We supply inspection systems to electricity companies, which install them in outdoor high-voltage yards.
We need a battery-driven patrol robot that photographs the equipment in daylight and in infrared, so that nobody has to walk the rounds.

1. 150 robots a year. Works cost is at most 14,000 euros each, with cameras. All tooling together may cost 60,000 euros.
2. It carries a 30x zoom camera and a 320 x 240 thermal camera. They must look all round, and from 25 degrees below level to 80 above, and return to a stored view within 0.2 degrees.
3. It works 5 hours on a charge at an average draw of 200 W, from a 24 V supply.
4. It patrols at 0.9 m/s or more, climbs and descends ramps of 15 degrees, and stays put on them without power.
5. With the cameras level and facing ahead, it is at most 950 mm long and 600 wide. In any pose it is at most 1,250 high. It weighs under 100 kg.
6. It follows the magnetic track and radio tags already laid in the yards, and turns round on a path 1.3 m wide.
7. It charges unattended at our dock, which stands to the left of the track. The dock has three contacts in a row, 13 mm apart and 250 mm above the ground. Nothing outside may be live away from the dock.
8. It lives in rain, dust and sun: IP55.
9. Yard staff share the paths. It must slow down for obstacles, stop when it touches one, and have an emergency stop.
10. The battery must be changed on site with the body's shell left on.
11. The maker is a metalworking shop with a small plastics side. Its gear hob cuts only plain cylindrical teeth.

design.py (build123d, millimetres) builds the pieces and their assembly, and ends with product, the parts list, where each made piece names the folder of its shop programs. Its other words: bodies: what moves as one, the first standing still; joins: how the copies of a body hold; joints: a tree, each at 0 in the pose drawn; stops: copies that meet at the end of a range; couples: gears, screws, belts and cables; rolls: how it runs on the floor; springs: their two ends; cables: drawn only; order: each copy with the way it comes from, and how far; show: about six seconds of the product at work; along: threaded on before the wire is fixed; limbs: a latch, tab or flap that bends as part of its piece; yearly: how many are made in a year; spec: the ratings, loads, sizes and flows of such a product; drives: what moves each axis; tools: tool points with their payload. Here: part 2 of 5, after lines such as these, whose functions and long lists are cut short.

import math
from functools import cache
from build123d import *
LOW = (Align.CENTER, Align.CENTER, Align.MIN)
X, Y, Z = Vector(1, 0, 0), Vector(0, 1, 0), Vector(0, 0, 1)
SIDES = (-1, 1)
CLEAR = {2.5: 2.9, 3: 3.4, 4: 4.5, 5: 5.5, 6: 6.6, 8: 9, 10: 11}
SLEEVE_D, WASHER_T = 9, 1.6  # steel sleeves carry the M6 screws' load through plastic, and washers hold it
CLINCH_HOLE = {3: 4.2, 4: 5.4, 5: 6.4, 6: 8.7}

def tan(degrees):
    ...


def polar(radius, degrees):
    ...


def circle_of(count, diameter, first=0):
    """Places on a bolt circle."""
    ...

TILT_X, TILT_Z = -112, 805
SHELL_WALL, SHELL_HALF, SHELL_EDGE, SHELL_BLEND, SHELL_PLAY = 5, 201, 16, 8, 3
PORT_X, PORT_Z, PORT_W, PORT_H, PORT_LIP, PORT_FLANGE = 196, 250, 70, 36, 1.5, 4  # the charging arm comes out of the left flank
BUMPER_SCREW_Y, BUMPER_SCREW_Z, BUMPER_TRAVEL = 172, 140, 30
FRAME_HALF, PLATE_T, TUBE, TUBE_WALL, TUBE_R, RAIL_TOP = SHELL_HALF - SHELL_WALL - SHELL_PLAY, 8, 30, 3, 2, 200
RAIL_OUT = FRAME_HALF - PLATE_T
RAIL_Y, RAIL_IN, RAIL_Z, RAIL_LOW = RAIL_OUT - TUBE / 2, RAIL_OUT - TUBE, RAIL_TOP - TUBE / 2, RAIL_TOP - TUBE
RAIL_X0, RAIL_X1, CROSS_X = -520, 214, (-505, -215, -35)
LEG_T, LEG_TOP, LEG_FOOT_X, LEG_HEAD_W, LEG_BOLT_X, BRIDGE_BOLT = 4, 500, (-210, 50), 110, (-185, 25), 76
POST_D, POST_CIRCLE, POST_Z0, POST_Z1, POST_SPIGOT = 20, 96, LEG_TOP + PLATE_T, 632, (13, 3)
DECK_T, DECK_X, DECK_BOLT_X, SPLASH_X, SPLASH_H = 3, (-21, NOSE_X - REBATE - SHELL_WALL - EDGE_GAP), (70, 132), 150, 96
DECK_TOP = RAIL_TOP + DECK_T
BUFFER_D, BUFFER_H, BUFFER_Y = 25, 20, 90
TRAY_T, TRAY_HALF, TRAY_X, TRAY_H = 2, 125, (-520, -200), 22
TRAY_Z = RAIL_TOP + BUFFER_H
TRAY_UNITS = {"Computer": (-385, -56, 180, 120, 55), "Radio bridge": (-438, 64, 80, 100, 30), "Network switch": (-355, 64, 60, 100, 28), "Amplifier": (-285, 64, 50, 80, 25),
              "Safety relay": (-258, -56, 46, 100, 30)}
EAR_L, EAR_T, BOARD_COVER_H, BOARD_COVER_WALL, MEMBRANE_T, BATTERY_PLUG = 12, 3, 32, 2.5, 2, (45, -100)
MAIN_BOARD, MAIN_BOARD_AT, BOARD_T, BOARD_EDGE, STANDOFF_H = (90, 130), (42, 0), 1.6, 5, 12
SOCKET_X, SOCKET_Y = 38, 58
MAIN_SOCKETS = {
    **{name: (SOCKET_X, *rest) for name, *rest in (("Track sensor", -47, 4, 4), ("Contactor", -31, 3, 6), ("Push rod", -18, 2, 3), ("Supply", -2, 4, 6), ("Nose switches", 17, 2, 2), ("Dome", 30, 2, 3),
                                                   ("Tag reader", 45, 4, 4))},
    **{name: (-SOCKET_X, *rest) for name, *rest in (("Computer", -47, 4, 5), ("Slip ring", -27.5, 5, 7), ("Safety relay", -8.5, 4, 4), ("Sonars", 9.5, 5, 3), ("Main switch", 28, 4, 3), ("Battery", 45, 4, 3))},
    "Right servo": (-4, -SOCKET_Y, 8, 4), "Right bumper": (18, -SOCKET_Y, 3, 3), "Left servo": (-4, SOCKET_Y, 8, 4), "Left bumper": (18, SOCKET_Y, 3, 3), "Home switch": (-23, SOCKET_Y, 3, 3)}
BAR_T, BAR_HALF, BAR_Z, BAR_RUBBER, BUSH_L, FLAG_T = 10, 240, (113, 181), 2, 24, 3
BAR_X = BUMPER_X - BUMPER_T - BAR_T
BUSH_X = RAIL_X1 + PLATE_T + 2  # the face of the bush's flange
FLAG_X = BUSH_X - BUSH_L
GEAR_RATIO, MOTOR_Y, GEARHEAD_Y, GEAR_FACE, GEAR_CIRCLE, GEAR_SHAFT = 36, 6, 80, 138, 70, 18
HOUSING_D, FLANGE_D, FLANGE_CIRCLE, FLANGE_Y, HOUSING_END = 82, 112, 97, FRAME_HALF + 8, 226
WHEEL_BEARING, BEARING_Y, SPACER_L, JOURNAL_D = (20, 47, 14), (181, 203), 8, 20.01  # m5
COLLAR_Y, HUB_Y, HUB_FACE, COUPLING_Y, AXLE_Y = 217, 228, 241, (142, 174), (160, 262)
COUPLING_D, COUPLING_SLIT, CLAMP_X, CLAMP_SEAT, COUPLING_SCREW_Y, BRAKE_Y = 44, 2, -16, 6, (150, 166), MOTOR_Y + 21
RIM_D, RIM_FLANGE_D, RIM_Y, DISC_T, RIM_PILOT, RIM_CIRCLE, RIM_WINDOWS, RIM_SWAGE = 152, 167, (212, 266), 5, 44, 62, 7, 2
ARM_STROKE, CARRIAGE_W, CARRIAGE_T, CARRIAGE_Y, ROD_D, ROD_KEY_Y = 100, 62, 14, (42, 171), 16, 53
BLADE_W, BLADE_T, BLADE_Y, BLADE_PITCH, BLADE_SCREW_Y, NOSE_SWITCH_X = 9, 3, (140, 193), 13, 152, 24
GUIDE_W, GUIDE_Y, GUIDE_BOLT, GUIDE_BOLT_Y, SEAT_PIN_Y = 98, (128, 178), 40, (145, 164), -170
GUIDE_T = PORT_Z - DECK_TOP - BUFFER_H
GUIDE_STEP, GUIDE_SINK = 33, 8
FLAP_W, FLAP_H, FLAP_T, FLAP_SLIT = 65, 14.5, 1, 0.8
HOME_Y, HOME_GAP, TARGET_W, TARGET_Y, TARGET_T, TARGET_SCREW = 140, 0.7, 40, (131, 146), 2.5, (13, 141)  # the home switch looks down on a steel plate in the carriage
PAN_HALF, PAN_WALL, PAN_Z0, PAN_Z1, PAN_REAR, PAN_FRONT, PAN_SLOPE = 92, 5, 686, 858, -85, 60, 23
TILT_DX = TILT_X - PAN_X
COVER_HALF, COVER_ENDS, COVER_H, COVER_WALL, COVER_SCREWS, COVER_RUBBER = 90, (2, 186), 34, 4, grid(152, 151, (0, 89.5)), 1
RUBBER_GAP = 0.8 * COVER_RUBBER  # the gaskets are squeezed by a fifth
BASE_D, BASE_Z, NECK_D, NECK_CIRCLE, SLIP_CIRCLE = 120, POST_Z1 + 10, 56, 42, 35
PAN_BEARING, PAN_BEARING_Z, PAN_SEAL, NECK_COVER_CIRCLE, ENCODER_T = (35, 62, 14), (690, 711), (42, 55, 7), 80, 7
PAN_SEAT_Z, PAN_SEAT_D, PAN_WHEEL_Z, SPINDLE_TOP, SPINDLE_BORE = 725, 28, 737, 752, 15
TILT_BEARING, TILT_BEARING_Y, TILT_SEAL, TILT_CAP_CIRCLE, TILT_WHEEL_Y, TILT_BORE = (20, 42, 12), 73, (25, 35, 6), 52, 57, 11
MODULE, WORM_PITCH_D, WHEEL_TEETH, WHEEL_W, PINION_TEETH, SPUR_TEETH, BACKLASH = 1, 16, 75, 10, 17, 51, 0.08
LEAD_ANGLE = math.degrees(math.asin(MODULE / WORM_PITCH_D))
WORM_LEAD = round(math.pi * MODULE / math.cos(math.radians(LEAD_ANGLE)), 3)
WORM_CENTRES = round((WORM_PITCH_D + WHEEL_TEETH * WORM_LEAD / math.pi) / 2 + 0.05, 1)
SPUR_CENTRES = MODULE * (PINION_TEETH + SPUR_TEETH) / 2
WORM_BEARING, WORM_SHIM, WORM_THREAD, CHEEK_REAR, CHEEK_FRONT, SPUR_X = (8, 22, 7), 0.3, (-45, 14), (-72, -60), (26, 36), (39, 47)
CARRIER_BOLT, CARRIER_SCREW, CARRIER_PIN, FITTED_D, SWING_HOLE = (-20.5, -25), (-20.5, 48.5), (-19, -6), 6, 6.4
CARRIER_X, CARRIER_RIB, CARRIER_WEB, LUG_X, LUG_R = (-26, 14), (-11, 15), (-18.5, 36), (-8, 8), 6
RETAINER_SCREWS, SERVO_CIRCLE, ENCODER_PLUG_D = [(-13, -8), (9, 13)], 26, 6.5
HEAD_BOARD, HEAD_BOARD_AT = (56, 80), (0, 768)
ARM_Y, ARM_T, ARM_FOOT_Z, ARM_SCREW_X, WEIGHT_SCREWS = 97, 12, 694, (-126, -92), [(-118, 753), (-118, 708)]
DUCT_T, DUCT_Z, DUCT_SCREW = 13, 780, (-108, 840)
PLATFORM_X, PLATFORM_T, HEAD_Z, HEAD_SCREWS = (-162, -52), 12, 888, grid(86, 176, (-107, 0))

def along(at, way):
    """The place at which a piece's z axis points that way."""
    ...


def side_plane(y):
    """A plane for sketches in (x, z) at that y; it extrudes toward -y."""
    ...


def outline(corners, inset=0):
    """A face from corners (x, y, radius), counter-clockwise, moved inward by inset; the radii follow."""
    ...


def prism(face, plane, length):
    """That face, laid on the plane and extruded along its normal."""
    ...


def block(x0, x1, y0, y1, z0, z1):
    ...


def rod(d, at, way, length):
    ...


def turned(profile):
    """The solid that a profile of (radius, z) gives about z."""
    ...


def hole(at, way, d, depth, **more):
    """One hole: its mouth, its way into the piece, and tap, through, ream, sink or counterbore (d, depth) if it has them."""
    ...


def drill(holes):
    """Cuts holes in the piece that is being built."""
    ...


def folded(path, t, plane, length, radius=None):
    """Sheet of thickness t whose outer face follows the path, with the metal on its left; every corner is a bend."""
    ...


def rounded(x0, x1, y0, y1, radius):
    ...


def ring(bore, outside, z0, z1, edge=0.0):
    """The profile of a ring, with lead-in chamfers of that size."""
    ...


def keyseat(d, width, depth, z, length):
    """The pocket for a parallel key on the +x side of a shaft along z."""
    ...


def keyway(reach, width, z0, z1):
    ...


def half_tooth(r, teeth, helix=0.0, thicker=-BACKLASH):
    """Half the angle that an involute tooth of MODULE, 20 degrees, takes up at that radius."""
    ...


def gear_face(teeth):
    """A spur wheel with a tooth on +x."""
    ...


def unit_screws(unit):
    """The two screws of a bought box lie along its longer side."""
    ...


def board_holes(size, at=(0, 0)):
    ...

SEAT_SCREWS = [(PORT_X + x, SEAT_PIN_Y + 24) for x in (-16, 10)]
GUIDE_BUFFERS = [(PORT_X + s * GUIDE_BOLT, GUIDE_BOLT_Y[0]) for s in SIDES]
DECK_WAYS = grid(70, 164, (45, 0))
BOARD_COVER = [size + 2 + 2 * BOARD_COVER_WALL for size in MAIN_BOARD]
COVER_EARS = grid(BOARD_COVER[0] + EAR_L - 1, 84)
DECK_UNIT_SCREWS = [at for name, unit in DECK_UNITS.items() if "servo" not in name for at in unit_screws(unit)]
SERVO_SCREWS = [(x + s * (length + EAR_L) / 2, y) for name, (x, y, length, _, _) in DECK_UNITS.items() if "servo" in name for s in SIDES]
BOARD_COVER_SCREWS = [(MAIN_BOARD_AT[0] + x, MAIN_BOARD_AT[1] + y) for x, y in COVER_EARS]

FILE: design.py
def make_deck():
    """It closes the nose from below, and its two walls keep the wheels' splash from the electrics."""
    (x0, x1), neck, y, relief = DECK_X, LEG_FOOT_X[1] + 2, FRAME_HALF, SPLASH_X + 2 * DECK_T
    half = [(x1, y, 6), (relief, y, 1), (relief, RAIL_OUT - 1, 0), (neck, RAIL_OUT - 1, 0), (neck, RAIL_IN - 1, 1), (x0, RAIL_IN - 1, 5)]
    wall = outline([(neck, 0), (SPLASH_X, 0), (SPLASH_X, SPLASH_H, 10), (neck, SPLASH_H, 4)])
    drilled = [(CLEAR[4], DECK_UNIT_SCREWS), (CLINCH_HOLE[4], SERVO_SCREWS + BOARD_COVER_SCREWS), (7, [(x, s * RAIL_Y) for x in DECK_BOLT_X for s in SIDES]),
               (CLINCH_HOLE[3], board_holes(MAIN_BOARD, MAIN_BOARD_AT)), (CLINCH_HOLE[6], GUIDE_BUFFERS), (CLEAR[5], SEAT_SCREWS), (22, DECK_WAYS)]
    with BuildPart() as deck:
        add(folded([(-y, SPLASH_H), (-y, 0), (y, 0), (y, SPLASH_H)], DECK_T, Plane.YZ.offset(neck), SPLASH_X - neck) & prism(wall, side_plane(y), 2 * y))
        add(prism(outline(half + [(a, -b, r) for a, b, r in half[::-1]]), Plane.XY, DECK_T))
        with BuildSketch():
            for d, places in drilled:
                with Locations(places):
                    Circle(d / 2)
        extrude(amount=DECK_T, mode=Mode.SUBTRACT)
    return deck.part


TRAY_BUFFERS = [(x, s * BUFFER_Y) for x in CROSS_X[:2] for s in SIDES]


def make_electronics_tray():
    """Open above: its units are sealed each, and their sockets are reached through the tail opening."""
    (x0, x1), y, top = TRAY_X, TRAY_HALF, TRAY_Z + TRAY_H
    with BuildPart() as tray:
        add(folded([(-y, top), (-y, TRAY_Z), (y, TRAY_Z), (y, top)], TRAY_T, Plane.YZ.offset(x0), x1 - x0))
        drill([hole((*at, TRAY_Z), Z, CLEAR[4], TRAY_T + 1) for unit in TRAY_UNITS.values() for at in unit_screws(unit)])
        drill([hole((*at, TRAY_Z), Z, 7, TRAY_T + 1) for at in TRAY_BUFFERS])
    return tray.part


def board(size):
    with BuildPart() as pcb:
        with BuildSketch():
            Rectangle(*size)
            with Locations(board_holes(size)):
                Circle(1.6, mode=Mode.SUBTRACT)
        extrude(amount=BOARD_T)
    return pcb.part


def make_main_board():
    return board(MAIN_BOARD)


def board_cover_foot():
    with BuildSketch() as foot:
        RectangleRounded(*BOARD_COVER, 3)
        with Locations([(0, y) for _, y in COVER_EARS[:2]]):
            RectangleRounded(BOARD_COVER[0] + 2 * EAR_L - 2, EAR_L + 2, 4)
        Rectangle(*[size - 2 * BOARD_COVER_WALL for size in BOARD_COVER], mode=Mode.SUBTRACT)
        with Locations(COVER_EARS):
            Circle(CLEAR[4] / 2, mode=Mode.SUBTRACT)
    return foot.face()


def make_board_cover():
    """It keeps spray and dust from the main board; the plugs go in through a window over each row of sockets."""
    foot, wall = board_cover_foot(), BOARD_COVER_WALL
    with BuildPart() as cover:
        with BuildSketch():
            RectangleRounded(*BOARD_COVER, 3)
        extrude(amount=BOARD_COVER_H)
        Box(*[size - 2 * wall for size in BOARD_COVER], BOARD_COVER_H - wall, align=LOW, mode=Mode.SUBTRACT)
        extrude(foot, amount=2 * wall, dir=Z)
        with BuildSketch(Plane.XY.offset(BOARD_COVER_H)):
            with GridLocations(2 * SOCKET_X, 0, 2, 1):
                RectangleRounded(12, 108, 2)
            with GridLocations(0, 2 * SOCKET_Y, 1, 2):
                RectangleRounded(56, 10, 2)
        extrude(amount=-wall, mode=Mode.SUBTRACT)
    return cover.part


def make_board_gasket():
    foot = board_cover_foot()
    with BuildPart() as rubber:
        extrude(foot, amount=COVER_RUBBER, dir=Z)
    return rubber.part


def make_cable_membrane():
    # It closes round each lead; the knife cut at each hole, through which the plug is pushed, is not drawn
    with BuildPart() as rubber:
        with BuildSketch():
            RectangleRounded(*BOARD_COVER, 3)
            for x, y, _, lead in MAIN_SOCKETS.values():
                with Locations((x, y)):
                    Circle(lead / 2, mode=Mode.SUBTRACT)
        extrude(amount=MEMBRANE_T)
    return rubber.part


def make_head_board():
    return board(HEAD_BOARD)


# ---------------------------------------------------------------- bumper guides
def make_bumper_bar():
    """Slots and rubber washers let it rock on its rods, so that a blow on one corner works that side alone."""
    with BuildPart() as bar:
        with BuildSketch():
            add(rounded(-BAR_HALF, BAR_HALF, *BAR_Z, 4))
            with Locations([(s * BUMPER_SCREW_Y, BUMPER_SCREW_Z) for s in SIDES]):
                SlotOverall(SLEEVE_D + 2, SLEEVE_D + 0.2, mode=Mode.SUBTRACT)
        extrude(amount=BAR_T)
    return bar.part


ROD_COLLAR, ROD_L, STEM_R = BAR_X - BUSH_X - BUMPER_TRAVEL, BAR_X - FLAG_X, 4.95
BUMPER_ROD = [(0, 0), (7.5, 0), (8, 0.5), (8, ROD_COLLAR - 1), (7, ROD_COLLAR), (STEM_R, ROD_COLLAR), (STEM_R, ROD_L - 0.5), (STEM_R - 0.5, ROD_L), (0, ROD_L)]
BUMPER_ROD_HOLES = [hole((0, 0, 0), Z, 6, 14, tap=True), hole((0, 0, ROD_L), -Z, 5, 11, tap=True)]


def make_bumper_rod():
    with BuildPart() as guide:
        add(turned(BUMPER_ROD))
        drill(BUMPER_ROD_HOLES)
    return guide.part


def make_bumper_flag():
    """The rod's stop at rest, and the switch's target; a blow takes it away from the switch. The rail above keeps it from turning."""
    with BuildPart() as flag:
        with BuildSketch():
            add(rounded(-11, 11, -9, RAIL_LOW - BUMPER_SCREW_Z - 1, 2))
            Circle(CLEAR[5] / 2, mode=Mode.SUBTRACT)
        extrude(amount=FLAG_T)
    return flag.part


SPRING_D, SPRING_WIRE, SPRING_COILS, SPRING_FREE = 20, 1.6, 8, 76


def make_bumper_spring():
    with BuildPart() as spring:
        add(turned(ring(SPRING_D - 2 * SPRING_WIRE, SPRING_D, 0, BAR_X - BUSH_X)))
    return spring.part


# ---------------------------------------------------------------- drive units, along z
CLIP_Y = BEARING_Y[0] - 1.85
AXLE_HOUSING = [(25.5, GEAR_FACE), (HOUSING_D / 2 - 2, GEAR_FACE), (HOUSING_D / 2 - 1, GEAR_FACE + 1), (HOUSING_D / 2 - 1, RAIL_OUT - 4), (HOUSING_D / 2 - 0.02, RAIL_OUT - 1),
                (HOUSING_D / 2 - 0.02, FRAME_HALF), (FLANGE_D / 2 - 0.5, FRAME_HALF), (FLANGE_D / 2, FRAME_HALF + 0.5), (FLANGE_D / 2, FLANGE_Y - 0.5), (FLANGE_D / 2 - 0.5, FLANGE_Y),
                (29, FLANGE_Y), (29, HOUSING_END - 1), (28, HOUSING_END), (15, HOUSING_END), (15, COLLAR_Y + 7), (20, COLLAR_Y + 7), (20, COLLAR_Y + 0.5), (20.5, COLLAR_Y), (23.5, COLLAR_Y),
                (23.5, BEARING_Y[0]), (24.75, BEARING_Y[0]), (24.75, CLIP_Y), (23.5, CLIP_Y), (23.5, CLIP_Y - 4), (25, CLIP_Y - 8), (25, GEAR_FACE + 0.5)]


def axle_housing_holes():
    gearhead = [hole((*at, FLANGE_Y), -Z, CLEAR[5], FLANGE_Y - GEAR_FACE, through=True, counterbore=(9, 18)) for at in circle_of(4, GEAR_CIRCLE)]
    flange = [hole((*at, FLANGE_Y), -Z, CLEAR[6], FLANGE_Y - FRAME_HALF, through=True) for at in circle_of(4, FLANGE_CIRCLE, 45)]
    return gearhead + flange + [hole((CLAMP_X, HOUSING_D / 2, y), -Y, 11, 28, through=True) for y in COUPLING_SCREW_Y]  # the key reaches the coupling's screws


def make_axle_housing():
    with BuildPart() as housing:
        add(turned(AXLE_HOUSING))
        drill(axle_housing_holes())
    return housing.part


STUB_R = GEAR_SHAFT / 2 - 0.01
AXLE = [(0, AXLE_Y[0]), (8.5, AXLE_Y[0]), (STUB_R, AXLE_Y[0] + 0.5), (STUB_R, COUPLING_Y[1]), (9.4, COUPLING_Y[1]), (10, COUPLING_Y[1] + 0.6), (10, BEARING_Y[0] - 1.5), (9.2, BEARING_Y[0] - 1.5),
        (9.2, BEARING_Y[0] + 0.5), (JOURNAL_D / 2, BEARING_Y[0] + 0.5), (JOURNAL_D / 2, COLLAR_Y), (12, COLLAR_Y), (12.5, COLLAR_Y + 1), (12.5, HUB_Y), (9.99, HUB_Y), (9.99, HUB_FACE - 1),
        (9.5, HUB_FACE - 0.5), (4.8, HUB_FACE - 0.5), (4.8, HUB_FACE + 2.15), (6, HUB_FACE + 2.15), (6, AXLE_Y[1] - 1), (5, AXLE_Y[1]), (0, AXLE_Y[1])]
AXLE_KEYS = [(GEAR_SHAFT, 6, 3.5, COUPLING_Y[1] - 10.5, 20), (20, 6, 3.5, HUB_Y + 9.5, 18)]  # shaft, width, depth, middle, length: both seats run out at one end


def make_axle():
    with BuildPart() as axle:
        add(turned(AXLE))
        add([keyseat(*key) for key in AXLE_KEYS], mode=Mode.SUBTRACT)
    return axle.part


COUPLING, COUPLING_KEYWAY = ring(GEAR_SHAFT, COUPLING_D, *COUPLING_Y, 0.5), (11.8, 6)
COUPLING_HOLES = [hole((CLAMP_X, CLAMP_SEAT, y), -Y, CLEAR[6], CLAMP_SEAT - COUPLING_SLIT / 2) for y in COUPLING_SCREW_Y]
COUPLING_THREADS = [hole((CLAMP_X, 0, y), -Y, 6, 19, tap=True, through=True) for y in COUPLING_SCREW_Y]
INNER_SPACER, OUTER_SPACER = ring(20.2, 26, 0, SPACER_L, 0.3), ring(41, 46.8, 0, SPACER_L, 0.3)


def clamp_seats():
    return [side_plane(CLAMP_SEAT) * rounded(-COUPLING_D / 2 - 8, CLAMP_X + 5.5, y - 5.5, y + 5.5, 5.4) for y in COUPLING_SCREW_Y]


def make_coupling():
    """Slit, and clamped on each shaft for about 55 N m; the keys only back that up."""
    with BuildPart() as sleeve:
        add(turned(COUPLING))
        add(keyway(*COUPLING_KEYWAY, *COUPLING_Y), mode=Mode.SUBTRACT)
        add(block(-COUPLING_D, 0, -COUPLING_SLIT / 2, COUPLING_SLIT / 2, *COUPLING_Y), mode=Mode.SUBTRACT)
        extrude(clamp_seats(), amount=COUPLING_D / 2, dir=Y, mode=Mode.SUBTRACT)
        drill(COUPLING_HOLES + COUPLING_THREADS)
    return sleeve.part


def make_inner_spacer():
    with BuildPart() as spacer:
        add(turned(INNER_SPACER))
    return spacer.part


def make_outer_spacer():
    with BuildPart() as spacer:
        add(turned(OUTER_SPACER))
    return spacer.part


HUB_END = HUB_FACE + DISC_T + 1
HUB = [(10.5, HUB_Y), (38.5, HUB_Y), (39, HUB_Y + 0.5), (39, HUB_FACE - 0.5), (38.5, HUB_FACE), (RIM_PILOT / 2 - 0.03, HUB_FACE), (RIM_PILOT / 2 - 0.03, HUB_END - 0.5), (RIM_PILOT / 2 - 0.5, HUB_END),
       (19, HUB_END), (19, HUB_FACE), (10, HUB_FACE), (10, HUB_Y + 0.5)]
HUB_KEYWAY = (12.8, 6)


def hub_holes():
    return [hole((*at, HUB_FACE), -Z, 6, HUB_FACE - HUB_Y, tap=True, through=True) for at in circle_of(4, RIM_CIRCLE)]


def make_hub():
    with BuildPart() as hub:
        add(turned(HUB))
        add(keyway(*HUB_KEYWAY, HUB_Y, HUB_FACE), mode=Mode.SUBTRACT)
        drill(hub_holes())
    return hub.part


DISC_Y = HUB_FACE + DISC_T
RIM = [(RIM_D / 2 - 4, RIM_Y[0]), (RIM_D / 2 - 1, RIM_Y[0]), (RIM_D / 2, RIM_Y[0] + 3), (RIM_D / 2, RIM_Y[1] - 4), (RIM_FLANGE_D / 2, RIM_Y[1] - 4), (RIM_FLANGE_D / 2, RIM_Y[1] - 1),
       (RIM_FLANGE_D / 2 - 1, RIM_Y[1]), (77, RIM_Y[1]), (74, RIM_Y[1] - 3), (71, DISC_Y + RIM_SWAGE + 3), (68, DISC_Y + RIM_SWAGE), (42, DISC_Y + RIM_SWAGE), (40, DISC_Y), (RIM_PILOT / 2, DISC_Y),
       (RIM_PILOT / 2, HUB_FACE + 0.5), (RIM_PILOT / 2 + 0.5, HUB_FACE), (68, HUB_FACE), (RIM_D / 2 - 5, HUB_FACE - 3)]


def rim_windows():
    window = outline([(42, 0, 3.2), (65, -15.5, 3.2), (65, 15.5, 3.2)])
    return [Rot(0, 0, 10 + 360 * k / RIM_WINDOWS) * window for k in range(RIM_WINDOWS)]


def rim_holes():
    return [hole((*at, DISC_Y), -Z, CLEAR[6], DISC_T, through=True) for at in circle_of(4, RIM_CIRCLE)]


def make_rim():
    with BuildPart() as rim:
        add(turned(RIM))
        add([prism(window, Plane.XY.offset(HUB_FACE), DISC_T + RIM_SWAGE) for window in rim_windows()], mode=Mode.SUBTRACT)
        drill(rim_holes())
    return rim.part


# ---------------------------------------------------------------- charging arm, about the middle of the carriage
BLADE_X = [k * BLADE_PITCH for k in (-1, 0, 1)]
CARRIAGE_SCREWS = [(s * 24, 100) for s in SIDES] + [(-24, 54)]
TARGET_SCREWS = [(s * TARGET_SCREW[0], TARGET_SCREW[1]) for s in SIDES]
NOSE_SWITCH = (7, 20, 10)


def carriage_pockets(upper):
    """What each half has milled into its joint face, as (face, depth)."""
    (y0, y1), flip = CARRIAGE_Y, -1 if upper else 1
    pockets = [(rounded(-ROD_D / 2, ROD_D / 2, y0 - 6, ROD_KEY_Y + 12, 3.2), ROD_D / 2), (rounded(-15, 15, ROD_KEY_Y - 3.2, ROD_KEY_Y + 3.2, 3.1), 2)]
    for s in SIDES:
        x, (w, length, h) = s * NOSE_SWITCH_X, NOSE_SWITCH
        pockets += [(rounded(x - w / 2, x + w / 2, y1 - length - 4, y1 - 4, 2.1), h / 2), (rounded(x - 2.2, x + 2.2, y1 - length - 16, y1 + 4, 2.1), 2)]
    if not upper:
        pockets += [(rounded(x - BLADE_W / 2, x + BLADE_W / 2, BLADE_Y[0] - 6, y1 + 6, 3.2), BLADE_T) for x in BLADE_X]
    pockets += [(rounded(-27, 27, 124, BLADE_Y[0] - 2, 3.2), 5), (rounded(min(flip * 17, flip * 27), max(flip * 17, flip * 27), y0 - 6, 90, 3.2), 5),
                (rounded(min(0, flip * 27), max(0, flip * 27), 76, 90, 3.2), 5), (rounded(-6, 6, 76, 130, 3.2), 5)]
    return pockets


def carriage_holes(upper):
    """A blade's screw is live with it, so each lies by itself in the acetal, clear of the home target."""
    flip = -1 if upper else 1
    places, blades = [(flip * x, y) for x, y in CARRIAGE_SCREWS], [(x, BLADE_SCREW_Y) for x in BLADE_X]
    if upper:
        sunk = [hole((*at, -CARRIAGE_T), Z, CLEAR[3], CARRIAGE_T, through=True, counterbore=(6.5, 3.3)) for at in places + blades]
        return sunk + [hole((*at, TARGET_T - CARRIAGE_T), Z, 3, 6.5, tap=True) for at in TARGET_SCREWS]
    return [hole((*at, -CARRIAGE_T), Z, 3, CARRIAGE_T, tap=True, through=True) for at in places + blades]


def target_face(grow=0.0):
    return rounded(-TARGET_W / 2 - grow, TARGET_W / 2 + grow, TARGET_Y[0] - grow, TARGET_Y[1] + grow, 4 + grow)


def target_holes():
    return [hole((*at, TARGET_T), -Z, CLEAR[3], TARGET_T, through=True, sink=6.9) for at in TARGET_SCREWS]


def make_home_target():
    with BuildPart() as plate:
        extrude(target_face(), amount=TARGET_T)
        drill(target_holes())
    return plate.part


def carriage_half(upper):
    """Lies with its joint face up, at z = 0."""
    with BuildPart() as half:
        add(block(-CARRIAGE_W / 2, CARRIAGE_W / 2, *CARRIAGE_Y, -CARRIAGE_T, 0))
        add([prism(face, Plane.XY.offset(-depth), depth) for face, depth in carriage_pockets(upper)], mode=Mode.SUBTRACT)
        if upper:
            add(prism(target_face(0.2), Plane.XY.offset(-CARRIAGE_T), TARGET_T), mode=Mode.SUBTRACT)
        drill(carriage_holes(upper))
    return half.part


def make_lower_carriage():
    return carriage_half(False)


def make_upper_carriage():
    return carriage_half(True)


def make_contact_blade():
    (y0, y1), w = BLADE_Y, BLADE_W / 2 - 0.15
    with BuildPart() as blade:
        with BuildSketch():
            add(outline([(-w, y0, 1), (w, y0, 1), (w, y1 - 7), (1.5, y1, 1), (-1.5, y1, 1), (-w, y1 - 7)]))
            with Locations((0, BLADE_SCREW_Y)):
                Circle(CLEAR[3] / 2, mode=Mode.SUBTRACT)
        extrude(amount=BLADE_T)
    return blade.part


def make_flat_key():
    with BuildPart() as key:
        with BuildSketch():
            RectangleRounded(29.4, 6, 2.9)
        extrude(amount=4)
    return key.part


def guide_holes(upper):
    flank = GUIDE_T - GUIDE_SINK * upper
    through = [hole((s * GUIDE_BOLT, GUIDE_BOLT_Y[0], -flank), Z, SLEEVE_D, flank, through=True) for s in SIDES]
    if upper:
        home = hole((0, HOME_Y, -GUIDE_T), Z, 12, GUIDE_T - CARRIAGE_T, tap=True, through=True, pitch=1)
        return through + [hole((s * GUIDE_BOLT, GUIDE_BOLT_Y[1], -flank), Z, CLEAR[5], flank, through=True) for s in SIDES] + [home]
    return through + [hole((s * GUIDE_BOLT, GUIDE_BOLT_Y[1], 0), -Z, 5, 16, tap=True) for s in SIDES]


def guide_half(upper):
    """Lies with its joint face up, at z = 0; the carriage has 0.2 of play all round."""
    w = CARRIAGE_W / 2 + 0.2
    with BuildPart() as half:
        add(block(-GUIDE_W / 2, GUIDE_W / 2, *GUIDE_Y, -GUIDE_T, 0))
        add(block(-w, w, *GUIDE_Y, -CARRIAGE_T - 0.2, 0), mode=Mode.SUBTRACT)
        if upper:
            add([block(s * GUIDE_STEP, s * GUIDE_W, *GUIDE_Y, -GUIDE_T, GUIDE_SINK - GUIDE_T) for s in SIDES], mode=Mode.SUBTRACT)
        drill(guide_holes(upper))
    return half.part


def make_lower_guide():
    return guide_half(False)


def make_upper_guide():
    return guide_half(True)


def make_port_grommet():
    with BuildPart() as rubber:
        for z, high, grow in ((-PORT_LIP, PORT_LIP, 0.8), (0, SHELL_WALL, 0.1), (SHELL_WALL, PORT_LIP, PORT_FLANGE)):
            with BuildSketch(Plane.XY.offset(z)):
                RectangleRounded(PORT_W + 2 * grow, PORT_H + 2 * grow, 5 + grow)
                RectangleRounded(PORT_W - 4, PORT_H - 4, 1, mode=Mode.SUBTRACT)
            extrude(amount=high)
    return rubber.part


def make_port_flap():
    """It closes the shell's port from inside; the arm pushes its two leaves open, and they shut behind it."""
    with BuildPart() as rubber:
        with BuildSketch():
            RectangleRounded(PORT_W + 2 * PORT_FLANGE, PORT_H + 2 * PORT_FLANGE, 5 + PORT_FLANGE)
            Rectangle(FLAP_W, FLAP_SLIT, mode=Mode.SUBTRACT)
            with GridLocations(FLAP_W, 0, 2, 1):
                Rectangle(FLAP_SLIT, 2 * FLAP_H, mode=Mode.SUBTRACT)
        extrude(amount=FLAP_T)
    return rubber.part


SEAT_H = PORT_Z - DECK_TOP


def seat_holes():
    feet = [hole((x - PORT_X, y, 0), Z, 5, 9, tap=True) for x, y in SEAT_SCREWS]
    return feet + [hole((-24, SEAT_PIN_Y, SEAT_H), X, CLEAR[6], 20), hole((24, SEAT_PIN_Y, SEAT_H), -X, 6, 18, tap=True, through=True)]


def make_rod_seat():
    with BuildPart() as seat:
        add(block(-24, 24, SEAT_PIN_Y - 12, SEAT_PIN_Y + 32, 0, 16))
        with Locations([(s * 15, SEAT_PIN_Y, 0) for s in SIDES]):
            Box(18, 24, SEAT_H + 10, align=LOW)
        drill(seat_holes())
    return seat.part


# ---------------------------------------------------------------- pan-tilt unit, about the pan axis
JOINT = Plane((PAN_FRONT, 0, PAN_Z0), Y, (*polar(1, PAN_SLOPE)[:1], 0, polar(1, PAN_SLOPE)[1]))  # the face that the cover closes
COVER_SEAT = JOINT.offset(RUBBER_GAP)
PAN_CARRIER = Plane((0, -WORM_CENTRES, PAN_WHEEL_Z), Y, X)
TILT_CARRIER = Plane((0, TILT_WHEEL_Y, TILT_Z - WORM_CENTRES), -Y, X)
PAN_SHOULDER = PAN_SEAT_Z + 2.5
TILT_SHOULDER = {1: TILT_BEARING_Y, -1: TILT_BEARING_Y - ENCODER_T}


CAST_STOCK = 2.5


def pan_side(reach=0, drop=0):
    """The housing from the side; reach and drop add stock at the joint face and underneath."""
    front = PAN_FRONT + reach / math.cos(math.radians(PAN_SLOPE))
    return [(PAN_REAR + 24 + drop, PAN_Z0 - drop, 12), (front + drop * tan(PAN_SLOPE), PAN_Z0 - drop), (front - (PAN_Z1 - PAN_Z0) * tan(PAN_SLOPE), PAN_Z1), (PAN_REAR, PAN_Z1, 50), (PAN_REAR, PAN_Z0 + 26, 12)]


def pan_outside(reach=0, side=0):
    """The casting's outside, drafted from its middle plane; with stock where it is machined."""
    corners, swell = pan_side(reach + CAST_STOCK, CAST_STOCK), PAN_HALF * tan(1.2)
    with BuildPart() as body:
        for s in SIDES:
            add(Solid.make_loft([(side_plane(y) * outline(corners, inset)).outer_wire() for y, inset in ((0, -swell), (s * PAN_HALF, 0))], ruled=True))
        flanks = [e for f in body.faces().filter_by(Plane.XZ) for e in f.edges() if e.center().Z > PAN_Z0 and JOINT.to_local_coords(e.center()).Z < 0]
        fillet(flanks, 6)
        for s in SIDES if side else ():
            add(Solid.make_cone(34, 33, side, Plane((TILT_DX, s * PAN_HALF, TILT_Z), z_dir=Y * s)))
    return body.part


def pan_room(reach):
    """The core: the room inside, which runs out through the joint face."""
    y = PAN_HALF - PAN_WALL
    with BuildPart() as room:
        add(prism(outline(pan_side(reach + PAN_WALL), PAN_WALL), side_plane(y), 2 * y))
        fillet([e for f in room.faces().filter_by(Plane.XZ) for e in f.edges() if JOINT.to_local_coords(e.center()).Z < reach - 1], 3)
        add(turned([(0, PAN_Z0), (48, PAN_Z0), (47, PAN_Z0 + 12), (37.5, PAN_Z0 + 13), (36.5, PAN_SHOULDER - 6), (34, PAN_SHOULDER), (0, PAN_SHOULDER)]), mode=Mode.SUBTRACT)
        for s in SIDES:
            boss = turned([(0, TILT_SHOULDER[s] - 3), (22.5, TILT_SHOULDER[s] - 3), (25, TILT_SHOULDER[s]), (25.5, y - 8), (31, y - 5), (31.5, PAN_HALF), (0, PAN_HALF)])
            add(along((TILT_DX, 0, TILT_Z), Y * s) * boss, mode=Mode.SUBTRACT)
        for x, v in COVER_SCREWS:
            u0, v0 = x - math.copysign(7, x), v + (5 if v < 90 else -7)
            lug = rounded(*sorted((u0, math.copysign(PAN_HALF + 8, x))), *sorted((v0, -30 if v < 90 else 220)), 6.5)
            add(prism(lug, JOINT.offset(-16), 16 + min(reach, 3)), mode=Mode.SUBTRACT)
        for plane in (PAN_CARRIER, TILT_CARRIER):
            for u, v in (CARRIER_BOLT, CARRIER_SCREW):
                lug = rounded(u - 30, u + LUG_R, v - LUG_R, v + LUG_R, LUG_R - 0.1)
                add(prism(lug, plane.offset(LUG_X[0]), LUG_X[1] + CAST_STOCK - LUG_X[0]), mode=Mode.SUBTRACT)
            add(plane * Pos(*CARRIER_PIN, PAN_REAR) * Solid.make_cone(8, 6.5, CHEEK_REAR[0] - 2 - PAN_REAR), mode=Mode.SUBTRACT)
    return room.part


def lug_seats():
    """The faces that are milled on the carriers' lugs."""
    r = LUG_R + 0.5
    return [plane.offset(LUG_X[1]) * rounded(u - r, u + r, *sorted((v + math.copysign(r, v), v - math.copysign(2 * r, v))), r - 0.1)
            for plane in (PAN_CARRIER, TILT_CARRIER) for u, v in (CARRIER_BOLT, CARRIER_SCREW)]


def lug_holes():
    kinds = ((CARRIER_BOLT, {"counterbore": (FITTED_D, 3)}), (CARRIER_SCREW, {}))
    return [hole(plane.from_local_coords((*at, LUG_X[1])), -X, 5, LUG_X[1] - LUG_X[0], tap=True, through=True, **more) for at, more in kinds for plane in (PAN_CARRIER, TILT_CARRIER)]


ENCODER_PORTS = [Vector(PAN_BEARING[1] / 2, 0, PAN_BEARING_Z[1] - ENCODER_T / 2), Vector(TILT_DX + TILT_BEARING[1] / 2, ENCODER_T / 2 - TILT_BEARING_Y, TILT_Z)]

ENCODER_HOLES = [hole(at + X * 9, -X, ENCODER_PLUG_D, 11) for at in ENCODER_PORTS]  # each encoder's plug goes in afterwards, and keys it


def pan_bores():
    """Bearing seats and the ways through their shoulders, as holes."""
    bores = [hole((0, 0, PAN_Z0), Z, PAN_BEARING[1], PAN_SEAT_Z - PAN_Z0, sink=PAN_BEARING[1] + 1), hole((0, 0, PAN_Z0), Z, 55, PAN_SHOULDER - PAN_Z0 + 1)]
    for s in SIDES:
        at = (TILT_DX, s * PAN_HALF, TILT_Z)
        bores += [hole(at, -Y * s, TILT_BEARING[1], PAN_HALF - TILT_SHOULDER[s], sink=TILT_BEARING[1] + 1), hole(at, -Y * s, 36, PAN_HALF - TILT_SHOULDER[s] + 4)]
    return bores


def pan_housing_holes():
    holes = [hole((*at, PAN_Z0), Z, 4, 7, tap=True) for at in circle_of(4, NECK_COVER_CIRCLE, 45)]
    holes += [hole((TILT_DX + x, s * PAN_HALF, TILT_Z + z), -Y * s, 3, 6, tap=True) for x, z in circle_of(4, TILT_CAP_CIRCLE, 45) for s in SIDES]
    holes += [hole(JOINT.from_local_coords(at), -JOINT.z_dir, 4, 10, tap=True) for at in COVER_SCREWS]
    holes += [hole(plane.from_local_coords((*CARRIER_PIN, PAN_REAR - 3)), X, FITTED_D, 15, through=True, ream=True, counterbore=(9, 3.5)) for plane in (PAN_CARRIER, TILT_CARRIER)]
    return holes + [hole((PAN_REAR - 3, *at), X, CLEAR[3], PAN_WALL + 4, counterbore=(7, 3.5)) for at in board_holes(HEAD_BOARD, HEAD_BOARD_AT)]


def make_pan_housing():
    with BuildPart() as housing:
        add(pan_outside())
        split(bisect_by=JOINT, keep=Keep.BOTTOM)
        split(bisect_by=Plane.XY.offset(PAN_Z0), keep=Keep.TOP)
        add(pan_room(10), mode=Mode.SUBTRACT)
        add([Solid.extrude(seat, X * 2 * CAST_STOCK) for seat in lug_seats()], mode=Mode.SUBTRACT)
        drill(pan_bores())
        drill(pan_housing_holes() + lug_holes() + ENCODER_HOLES)
    return housing.part


def cover_form(inset, drop=0):
    """The cover on its joint face, x across and y up the slope."""
    side = [(-10, -20), (204, -20), (204, -4), (152, COVER_H, 14), (62, COVER_H, 30), (-10, COVER_H - 72 * tan(PAN_SLOPE))]
    with BuildPart() as cover:
        plan = [(-COVER_HALF, COVER_ENDS[0], 12), (COVER_HALF, COVER_ENDS[0], 12), (COVER_HALF, COVER_ENDS[1], 12), (-COVER_HALF, COVER_ENDS[1], 12)]
        add(Solid.make_loft([(Pos(0, 0, z) * outline(plan, inset + z * tan(2))).outer_wire() for z in (-drop, COVER_H + 5)], ruled=True))
        add(prism(outline(side, inset), Plane.YZ.offset(-100), 200), mode=Mode.INTERSECT)
        top = [e for e in cover.edges() if e.position_at(0).Z > 1 and e.position_at(1).Z > 1]
        fillet([e for e in top if abs(e.center().X) > 70 or not 10 < e.center().Y < 170], 5 - inset / 2)
    return cover.part


def cover_room(drop):
    """The core: the room inside, between the four lugs."""
    room = cover_form(COVER_WALL, drop)
    for x, y in COVER_SCREWS:
        x0, x1 = sorted((x - math.copysign(8, x), math.copysign(COVER_HALF + 8, x)))
        y0, y1 = (-10, y + 8) if y < 90 else (y - 8, 200)
        lug = [(x0, y0, 7), (x1, y0, 7), (x1, y1, 7), (x0, y1, 7)]
        room -= Solid.make_loft([(Pos(0, 0, z) * outline(lug, -z * tan(2))).outer_wire() for z in (-drop - 1, COVER_H)], ruled=True)
    return room


def cover_outside(drop=0):
    """As cast, with that stock under the joint face."""
    chest = Plane((0, 62, COVER_H), X, (0, -tan(PAN_SLOPE), 1))
    with BuildPart() as cover:
        add(cover_form(0, drop))
        with BuildSketch(chest.offset(-2)):  # the raised plate with two round bosses
            with Locations((0, -26)):
                RectangleRounded(104, 38, 4)
        extrude(amount=4, taper=28)
        with BuildSketch(chest.offset(2)):
            with Locations([(s * 25, -27) for s in SIDES]):
                Circle(11)
        extrude(amount=1.5, taper=30)
    return cover.part


def pan_cover_holes():
    return [hole((*at, COVER_H), -Z, CLEAR[4], COVER_H, through=True, counterbore=(10, COVER_H - 7)) for at in COVER_SCREWS]


def make_pan_cover():
    with BuildPart() as cover:
        add(cover_outside())
        add(cover_room(1), mode=Mode.SUBTRACT)
        drill(pan_cover_holes())
    return cover.part


def make_cover_gasket():
    rim = make_pan_cover().faces().filter_by(Plane.XY).sort_by(Axis.Z)[0]
    with BuildPart() as rubber:
        extrude(rim, amount=COVER_RUBBER, dir=Z)
    return rubber.part


PAN_BASE = [(12, POST_Z1), (BASE_D / 2 - 0.5, POST_Z1), (BASE_D / 2, POST_Z1 + 0.5), (BASE_D / 2, BASE_Z - 1), (BASE_D / 2 - 1, BASE_Z), (NECK_D / 2 + 0.5, BASE_Z), (NECK_D / 2, BASE_Z - 0.5),
            (NECK_D / 2, BASE_Z - 2), (12, BASE_Z - 2)]


def pan_base_holes():
    holes = [hole((*at, POST_Z1), Z, CLEAR[8], 10, through=True, counterbore=(POST_SPIGOT[0], POST_SPIGOT[1] + 0.5)) for at in circle_of(4, POST_CIRCLE, 45)]
    holes += [hole((*at, POST_Z1), Z, CLEAR[5], 8, through=True, sink=11.4) for at in circle_of(3, NECK_CIRCLE, 60)]
    return holes + [hole((*at, POST_Z1), Z, 3, 8, tap=True, through=True) for at in circle_of(3, SLIP_CIRCLE)]


def make_pan_base():
    with BuildPart() as base:
        add(turned(PAN_BASE))
        drill(pan_base_holes())
    return base.part


NECK_COVER_Z = PAN_Z0 - 5
WHEEL_TOP = PAN_WHEEL_Z + WHEEL_W / 2
SPINDLE = [(12, BASE_Z - 2), (NECK_D / 2 - 0.5, BASE_Z - 2), (NECK_D / 2 - 0.02, BASE_Z - 1.5), (NECK_D / 2 - 0.02, NECK_COVER_Z - 3), (NECK_D / 2 - 1, NECK_COVER_Z - 2), (21, NECK_COVER_Z - 2),
           (21, PAN_BEARING_Z[0] - 1), (20.5, PAN_BEARING_Z[0]), (17.5, PAN_BEARING_Z[0]), (17.5, PAN_SEAT_Z - 1.5), (17, PAN_SEAT_Z - 0.5), (PAN_SEAT_D / 2 - 0.01, PAN_SEAT_Z - 0.5),
           (PAN_SEAT_D / 2 - 0.01, WHEEL_TOP - 1.5), (13.5, WHEEL_TOP - 1), (11.4, WHEEL_TOP - 1), (11.4, WHEEL_TOP + 1.65), (12.5, WHEEL_TOP + 1.65), (12.5, SPINDLE_TOP - 1), (11.5, SPINDLE_TOP),
           (SPINDLE_BORE / 2, SPINDLE_TOP), (SPINDLE_BORE / 2, BASE_Z + 28), (12, BASE_Z + 28)]
SPINDLE_KEY = (PAN_SEAT_D, 6, 3.5, PAN_SEAT_Z + 7, 12)


def spindle_holes():
    return [hole((*at, BASE_Z - 2), Z, 5, 12, tap=True) for at in circle_of(3, NECK_CIRCLE, 60)]


def make_pan_spindle():
    with BuildPart() as spindle:
        add(turned(SPINDLE))
        add(keyseat(*SPINDLE_KEY), mode=Mode.SUBTRACT)
        drill(spindle_holes())
    return spindle.part


# The flanges of neck cover and tilt caps lie on rubber, so that their spigots clamp the outer rings and the encoders.
NECK_COVER = [(22.5, NECK_COVER_Z), (44, NECK_COVER_Z), (46, NECK_COVER_Z + 2), (46, PAN_Z0 - RUBBER_GAP), (30.98, PAN_Z0 - RUBBER_GAP), (30.98, PAN_BEARING_Z[0] - 0.5), (30.5, PAN_BEARING_Z[0]),
              (28, PAN_BEARING_Z[0]), (27.5, PAN_BEARING_Z[0] - 0.5), (27.5, NECK_COVER_Z + 1.5), (22.5, NECK_COVER_Z + 1.5)]


def neck_cover_holes():
    return [hole((*at, NECK_COVER_Z), Z, CLEAR[4], 5, through=True, sink=9.1) for at in circle_of(4, NECK_COVER_CIRCLE, 45)]


def make_neck_cover():
    with BuildPart() as cover:
        add(turned(NECK_COVER))
        drill(neck_cover_holes())
    return cover.part


def flange_gasket(bore, outside, circle, screw):
    with BuildPart() as rubber:
        with BuildSketch():
            Circle(outside / 2)
            Circle(bore / 2, mode=Mode.SUBTRACT)
            with Locations(circle_of(4, circle, 45)):
                Circle(CLEAR[screw] / 2, mode=Mode.SUBTRACT)
        extrude(amount=COVER_RUBBER)
    return rubber.part


def make_neck_gasket():
    return flange_gasket(PAN_BEARING[1] + 1, 91, NECK_COVER_CIRCLE, 4)


def make_cap_gasket():
    return flange_gasket(TILT_BEARING[1] + 1, 60.5, TILT_CAP_CIRCLE, 3)


TILT_OUTER = TILT_BEARING_Y + TILT_BEARING[2]
TILT_CAP = [(18, TILT_OUTER), (20.5, TILT_OUTER), (20.98, TILT_OUTER + 0.5), (20.98, PAN_HALF + RUBBER_GAP), (30.5, PAN_HALF + RUBBER_GAP), (30.5, PAN_HALF + 3), (30, PAN_HALF + 3.5),
            (13.5, PAN_HALF + 3.5), (13.5, PAN_HALF + 1), (17.5, PAN_HALF + 1), (17.5, TILT_OUTER + 0.5)]
SLEEVE_GROOVE = (21.6, 1.4)  # for an O-ring of 20 x 1, which the arm shuts in
TILT_SLEEVE = [*ring(20.05, TILT_SEAL[0], TILT_OUTER, ARM_Y, 0.4)[:5], (SLEEVE_GROOVE[0] / 2, ARM_Y), (SLEEVE_GROOVE[0] / 2, ARM_Y - SLEEVE_GROOVE[1]), (10.025, ARM_Y - SLEEVE_GROOVE[1]),
               (10.025, TILT_OUTER + 0.4)]


def tilt_cap_holes():
    return [hole((*at, PAN_HALF + 3.5), -Z, CLEAR[3], 3.5, through=True, sink=6.9) for at in circle_of(4, TILT_CAP_CIRCLE, 45)]


def make_tilt_cap():
    with BuildPart() as cap:
        add(turned(TILT_CAP))
        drill(tilt_cap_holes())
    return cap.part


def make_tilt_sleeve():
    with BuildPart() as sleeve:
        add(turned(TILT_SLEEVE))
    return sleeve.part


ARM_OUT = ARM_Y + ARM_T
TILT_SHAFT = ring(TILT_BORE, 19.99, -ARM_OUT, ARM_OUT, 0.5)
TILT_KEYS = [(20, 5, 3, s * (ARM_Y + ARM_T / 2), 10) for s in SIDES]
TILT_PIN_Y = TILT_WHEEL_Y - WHEEL_W / 2 - 7
TILT_SHAFT_HOLES = [hole((0, 10, TILT_PIN_Y), -Y, 5, 20, through=True, ream=True), hole((-10, 0, -10), X, 10, 10)]  # cross pin, and the cable's way in


def make_tilt_shaft():
    with BuildPart() as shaft:
        add(turned(TILT_SHAFT))
        add([keyseat(*key) for key in TILT_KEYS], mode=Mode.SUBTRACT)
        drill(TILT_SHAFT_HOLES)
    return shaft.part


WHEEL_PITCH_R, WORM_R = WHEEL_TEETH * MODULE / math.cos(math.radians(LEAD_ANGLE)) / 2, WORM_PITCH_D / 2 + MODULE
WHEEL_R, THROAT_R = 39.2, WORM_CENTRES - WHEEL_PITCH_R - MODULE


def wheel_blank(bore, hub, length):
    """A worm wheel about the middle of its teeth, with its hub below."""
    r, w = bore / 2, WHEEL_W / 2
    return [(r + 0.5, -w - length), (hub / 2 - 0.5, -w - length), (hub / 2, 0.5 - w - length), (hub / 2, -w), (WHEEL_R, -w), (WHEEL_R, w), (r + 0.5, w), (r, w - 0.5), (r, 0.5 - w - length)]


PAN_WHEEL, PAN_WHEEL_KEYWAY = wheel_blank(PAN_SEAT_D, 42, PAN_WHEEL_Z - WHEEL_W / 2 - PAN_SEAT_Z), (16.8, 6)
TILT_WHEEL, TILT_WHEEL_HOLES = wheel_blank(20, 32, 14), [hole((0, 16, TILT_PIN_Y - TILT_WHEEL_Y), -Y, 5, 32, through=True, ream=True)]


def throat_rise(z):
    """How far the teeth have come out round the worm, that far from the wheel's middle."""
    return WORM_R - math.sqrt(WORM_R ** 2 - z ** 2)


def wheel_gap(z):
    """The outline of the gap between two teeth, at that height."""
    rise = throat_rise(z)
    radii = [WHEEL_PITCH_R + rise + k * MODULE for k in (-1.25, 0, 1.4)]
    middle = 180 / WHEEL_TEETH + math.degrees(z * tan(LEAD_ANGLE) / WHEEL_PITCH_R)
    a, b = ([(*polar(r, middle + s * (180 / WHEEL_TEETH - half_tooth(r, WHEEL_TEETH, LEAD_ANGLE, 2 * rise * tan(20)))), z) for r in radii] for s in SIDES)
    return Wire([Edge.make_three_point_arc(*a), Edge.make_line(a[2], b[2]), Edge.make_three_point_arc(*b[::-1]), Edge.make_line(b[0], a[0])])


def worm_wheel(blank):
    """A gear maker's stock wheel, throated so that its teeth lie along the worm's; the mesh is packed with synthetic worm gear grease."""
    gap = Solid.make_loft([wheel_gap(k * (WHEEL_W + 0.4) / 4) for k in range(-2, 3)])
    with BuildPart() as wheel:
        add(turned(blank))
        Torus(WORM_CENTRES, THROAT_R, mode=Mode.SUBTRACT)
        with PolarLocations(0, WHEEL_TEETH):
            add(gap, mode=Mode.SUBTRACT)
    return wheel.part


def make_pan_wheel():
    with BuildPart() as wheel:
        add(worm_wheel(PAN_WHEEL))
        add(keyway(*PAN_WHEEL_KEYWAY, -20, 20), mode=Mode.SUBTRACT)
    return wheel.part


def make_tilt_wheel():
    with BuildPart() as wheel:
        add(worm_wheel(TILT_WHEEL))
        drill(TILT_WHEEL_HOLES)
    return wheel.part


WORM_ROOT, WORM_END = WORM_PITCH_D / 2 - 1.25 * MODULE, SPUR_X[1] + 8
WORM_FLOOR = 0.7  # width of the groove at the root: it leaves 0.06 of play, under 0.1 degree at the wheel
WORM_SEATS = (CHEEK_REAR[1] - WORM_BEARING[2], CHEEK_FRONT[1] - WORM_SHIM - WORM_BEARING[2])  # the shim is chosen to leave no end play
WORM_JOURNAL = 8.008  # m5
WORM = [(0, WORM_SEATS[0]), (3.5, WORM_SEATS[0]), (WORM_JOURNAL / 2, WORM_SEATS[0] + 0.5), (WORM_JOURNAL / 2, CHEEK_REAR[1]), (5.5, CHEEK_REAR[1]), (5.5, WORM_THREAD[0] - 3.5),
        (WORM_R, WORM_THREAD[0]), (WORM_R, WORM_THREAD[1]), (5.5, WORM_THREAD[1] + 3.5), (5.5, WORM_SEATS[1]), (WORM_JOURNAL / 2, WORM_SEATS[1]), (WORM_JOURNAL / 2, SPUR_X[0] - 2),
        (3.99, SPUR_X[0] - 2), (3.99, WORM_END - 0.5), (3.5, WORM_END), (0, WORM_END)]
WORM_FLAT = (3.3, SPUR_X[1], WORM_END)


def make_worm():
    """One start, right hand; a groove lies on +x at z = 0."""
    w0, w1 = WORM_FLOOR / 2, WORM_FLOOR / 2 + (WORM_R + 0.3 - WORM_ROOT) * tan(20)
    section = Plane.XZ * outline([(WORM_ROOT, -w0), (WORM_R + 0.3, -w1), (WORM_R + 0.3, w1), (WORM_ROOT, w0)])
    turn = Solid.sweep(section, Wire([Edge.make_helix(WORM_LEAD, WORM_LEAD, WORM_ROOT)]), is_frenet=True)
    with BuildPart() as worm:
        add(turned(WORM))
        for k in range(math.floor((WORM_THREAD[0] - 4) / WORM_LEAD), math.ceil((WORM_THREAD[1] + 4) / WORM_LEAD)):
            add(Pos(0, 0, k * WORM_LEAD) * turn, mode=Mode.SUBTRACT)
        add(block(WORM_FLAT[0], 5, -5, 5, *WORM_FLAT[1:]), mode=Mode.SUBTRACT)
    return worm.part


SPUR_R = SPUR_TEETH * MODULE / 2 + MODULE
SPUR = [(4.4, SPUR_X[0]), (SPUR_R, SPUR_X[0]), (SPUR_R, SPUR_X[1]), (9, SPUR_X[1]), (9, WORM_END - 0.5), (8.5, WORM_END), (4, WORM_END), (4, SPUR_X[0] + 0.4)]
SPUR_HOLES = [hole((9, 0, SPUR_X[1] + 4), -X, 4, 6, tap=True, through=True)]
PINION_R, PINION_END = PINION_TEETH * MODULE / 2 + MODULE, SPUR_X[1] + 5.5
PINION = [(3.3, SPUR_X[0] - 0.5), (PINION_R, SPUR_X[0] - 0.5), (PINION_R, SPUR_X[1] + 0.5), (6.5, SPUR_X[1] + 0.5), (6.5, PINION_END - 0.4), (6.1, PINION_END), (3, PINION_END), (3, SPUR_X[0] - 0.2)]
PINION_HOLES = [hole((6.5, 0, PINION_END - 2.5), -X, 3, 4.2, tap=True, through=True)]


def make_spur_gear():
    with BuildPart() as gear:
        add(prism(gear_face(SPUR_TEETH), Plane.XY.offset(SPUR_X[0]), SPUR_X[1] - SPUR_X[0]) - rod(30, (0, 0, 0), Z, 60))
        add(turned(SPUR) & rod(32, (0, 0, 0), Z, 60))
        drill(SPUR_HOLES)
    return gear.part


def make_pinion():
    with BuildPart() as gear:
        add(prism(gear_face(PINION_TEETH), Plane.XY.offset(PINION[0][1]), PINION[2][1] - PINION[0][1]) - rod(13.5, (0, 0, 0), Z, 60))
        add(turned(PINION) & rod(14, (0, 0, 0), Z, 60))
        drill(PINION_HOLES)
    return gear.part


CARRIER_GROOVE = (23, 1.1)  # for a DIN 472 circlip of 22
CARRIER_Y = (CARRIER_BOLT[1] - 5.5, CARRIER_SCREW[1] + 5.5)
CARRIER_END = [(CARRIER_X[0], CARRIER_Y[0], 5.4), (-15, CARRIER_Y[0], 5.4), (-15, -14, 8.2), (CARRIER_X[1], -14, 14), (CARRIER_X[1], CARRIER_Y[1], 10), (CARRIER_X[0], CARRIER_Y[1], 5.4)]
CARRIER_SIDE = [(-14, CHEEK_REAR[0]), (CARRIER_RIB[1], CHEEK_REAR[0]), (CARRIER_RIB[1], -56, 6.2), (CARRIER_WEB[1], -35, 6), (CARRIER_WEB[1], CHEEK_FRONT[0], 6.2), (CARRIER_Y[1], CHEEK_FRONT[0]),
                (CARRIER_Y[1], CHEEK_FRONT[1]), (CARRIER_Y[0], CHEEK_FRONT[1]), (CARRIER_Y[0], LUG_X[1]), (-12, LUG_X[1], 6.2), (-12, -50, 6.2), (-14, -56)]
MOTOR_ROOM = Plane.YZ.offset(CARRIER_WEB[0]) * rounded(CARRIER_RIB[1], 64, -70, CHEEK_FRONT[0], 4.2)


def carrier_holes():
    front, d = CHEEK_FRONT[1], WORM_BEARING[1]
    holes = [hole((0, 0, front), -Z, d, front - CHEEK_REAR[0], through=True, ream=True), hole((0, SPUR_CENTRES, front), -Z, 14, 10, through=True, ream=True)]
    holes += [hole((x, SPUR_CENTRES + y, front), -Z, CLEAR[3], 10, through=True, counterbore=(6, 3.5)) for x, y in circle_of(4, SERVO_CIRCLE, 45)]
    holes += [hole((*at, front), -Z, 3, 10, tap=True, through=at[0] > CARRIER_RIB[0]) for at in RETAINER_SCREWS]
    holes += [hole((*CARRIER_BOLT, front), -Z, FITTED_D, front - LUG_X[1], through=True, ream=True), hole((*CARRIER_SCREW, front), -Z, SWING_HOLE, 10, through=True)]
    return holes + [hole((*CARRIER_PIN, CHEEK_REAR[0]), Z, FITTED_D + 0.03, 9, ream=True, sink=7)]


def make_worm_carrier():
    """The worm runs along z; the motor lies on +y, and the rib that joins the cheeks on -x."""
    with BuildPart() as carrier:
        add(prism(outline(CARRIER_END), Plane.XY.offset(CHEEK_REAR[0]), CHEEK_FRONT[1] - CHEEK_REAR[0]))
        add(prism(outline(CARRIER_SIDE), Plane.YZ.offset(-30), 60), mode=Mode.INTERSECT)
        add(block(CARRIER_RIB[0], 20, -20, 60, CHEEK_REAR[1], CHEEK_FRONT[0]), mode=Mode.SUBTRACT)
        extrude(MOTOR_ROOM, amount=CARRIER_RIB[0] - CARRIER_WEB[0], dir=X, mode=Mode.SUBTRACT)
        drill(carrier_holes())
        add(rod(CARRIER_GROOVE[0], (0, 0, WORM_SEATS[0]), -Z, CARRIER_GROOVE[1]), mode=Mode.SUBTRACT)
    return carrier.part


def retainer_holes():
    return [hole((*at, 2.5), -Z, CLEAR[3], 2.5, through=True, sink=6.9) for at in RETAINER_SCREWS]


def make_bearing_retainer():
    with BuildPart() as plate:
        with BuildSketch():
            add(outline([(-19, -14, 4), (CARRIER_X[1], -14, 14), (CARRIER_X[1], 19, 4), (-19, 19, 4)]))
            Circle(8.5, mode=Mode.SUBTRACT)
        extrude(amount=2.5)
        drill(retainer_holes())
    return plate.part


# ---------------------------------------------------------------- tilt arms, drawn in (x, z) of the robot, with the outer face at z = 0
ARM_KEYWAY = (12.3, 5)
ARM_SIDE = [(TILT_X - 24, ARM_FOOT_Z, 10), (TILT_X + 26, ARM_FOOT_Z, 10), (TILT_X + 29, DUCT_Z + 20, 40), (PLATFORM_X[1], HEAD_Z - 14, 8), (PLATFORM_X[1], HEAD_Z), (PLATFORM_X[0], HEAD_Z),
            (PLATFORM_X[0], HEAD_Z - 14, 8), (TILT_X - 27, DUCT_Z + 20, 40)]
WEIGHT_TOP = DUCT_Z - 12


def arm_holes(side):
    """side: +1 for the right arm, whose thickness lies toward -z; -1 for the left."""
    way = -Z * side
    holes = [hole((TILT_X, TILT_Z, 0), way, 20, ARM_T, through=True, ream=True)]
    holes += [hole((x, HEAD_Z - PLATFORM_T / 2, 0), way, CLEAR[5], ARM_T, through=True, counterbore=(9, 5.5)) for x in ARM_SCREW_X]
    holes += [hole((*at, 0), way, CLEAR[4], ARM_T / 2, through=True, sink=9.1) for at in WEIGHT_SCREWS]
    if side > 0:
        holes += [hole((*DUCT_SCREW, 0), way, 5, ARM_T, tap=True, through=True), hole((-148, HEAD_Z - 24, 0), way, 9, ARM_T, through=True)]
    return holes + [hole((TILT_X + 33, TILT_Z, way.Z * ARM_T / 2), -X, 5, 24, tap=True, through=True)]


def tilt_arm(side):
    with BuildPart() as arm:
        add(prism(outline(ARM_SIDE), Plane.XY.offset(-ARM_T * (side > 0)), ARM_T))
        add(block(-200, 0, ARM_FOOT_Z, WEIGHT_TOP, -side * ARM_T / 2, -side * ARM_T), mode=Mode.SUBTRACT)
        add(Pos(TILT_X, TILT_Z) * Rot(0, 0, 90) * keyway(*ARM_KEYWAY, -ARM_T, ARM_T), mode=Mode.SUBTRACT)
        drill(arm_holes(side))
    return arm.part


def make_right_arm():
    return tilt_arm(1)


def make_left_arm():
    return tilt_arm(-1)


def weight_holes():
    return [hole((*at, ARM_T / 2), -Z, 4, ARM_T / 2, tap=True, through=True) for at in WEIGHT_SCREWS]


def make_counterweight():
    with BuildPart() as weight:
        with BuildSketch():
            add(outline(ARM_SIDE[:2] + [(TILT_X + 28, WEIGHT_TOP - 0.5, 2), (TILT_X - 26, WEIGHT_TOP - 0.5, 2)]))
        extrude(amount=ARM_T / 2)
        drill(weight_holes())
    return weight.part


DUCT_SIDE = [(TILT_X - 22, DUCT_Z, 6), (TILT_X + 23, DUCT_Z, 6), (PLATFORM_X[1] - 2, HEAD_Z - 12, 6), (PLATFORM_X[1] - 2, HEAD_Z - 1, 3), (PLATFORM_X[0], HEAD_Z - 1, 3), (PLATFORM_X[0], HEAD_Z - 28, 6)]


def duct_holes():
    return [hole((*DUCT_SCREW, DUCT_T), -Z, CLEAR[5], DUCT_T, through=True, counterbore=(10, 4))]


def make_cable_duct():
    with BuildPart() as duct:
        add(prism(outline(DUCT_SIDE), Plane.XY, DUCT_T))
        room = outline([(x, y, 7) for x, y, _ in DUCT_SIDE], 3) - Pos(*DUCT_SCREW) * rounded(-8, 60, -8, 8, 7.9)
        room = room.faces()[0]
        room = room.fillet_2d(4, room.vertices().sort_by_distance((TILT_X + 41, DUCT_SCREW[1], 0))[:2])
        add(prism(room, Plane.XY, DUCT_T - 2.5), mode=Mode.SUBTRACT)
        drill(duct_holes())
    return duct.part


def platform_holes():
    holes = [hole((*at, PLATFORM_T), -Z, 5, PLATFORM_T, tap=True, through=True) for at in HEAD_SCREWS]
    return holes + [hole((x, s * ARM_Y, PLATFORM_T / 2), -Y * s, 5, 12, tap=True) for x in ARM_SCREW_X for s in SIDES]


def make_platform():
    with BuildPart() as plate:
        add(block(*PLATFORM_X, -ARM_Y, ARM_Y, 0, PLATFORM_T))
        add(prism(rounded(PLATFORM_X[0] + 18, PLATFORM_X[1] - 18, -68, 68, 12), Plane.XY, PLATFORM_T), mode=Mode.SUBTRACT)
        drill(platform_holes())
    return plate.part
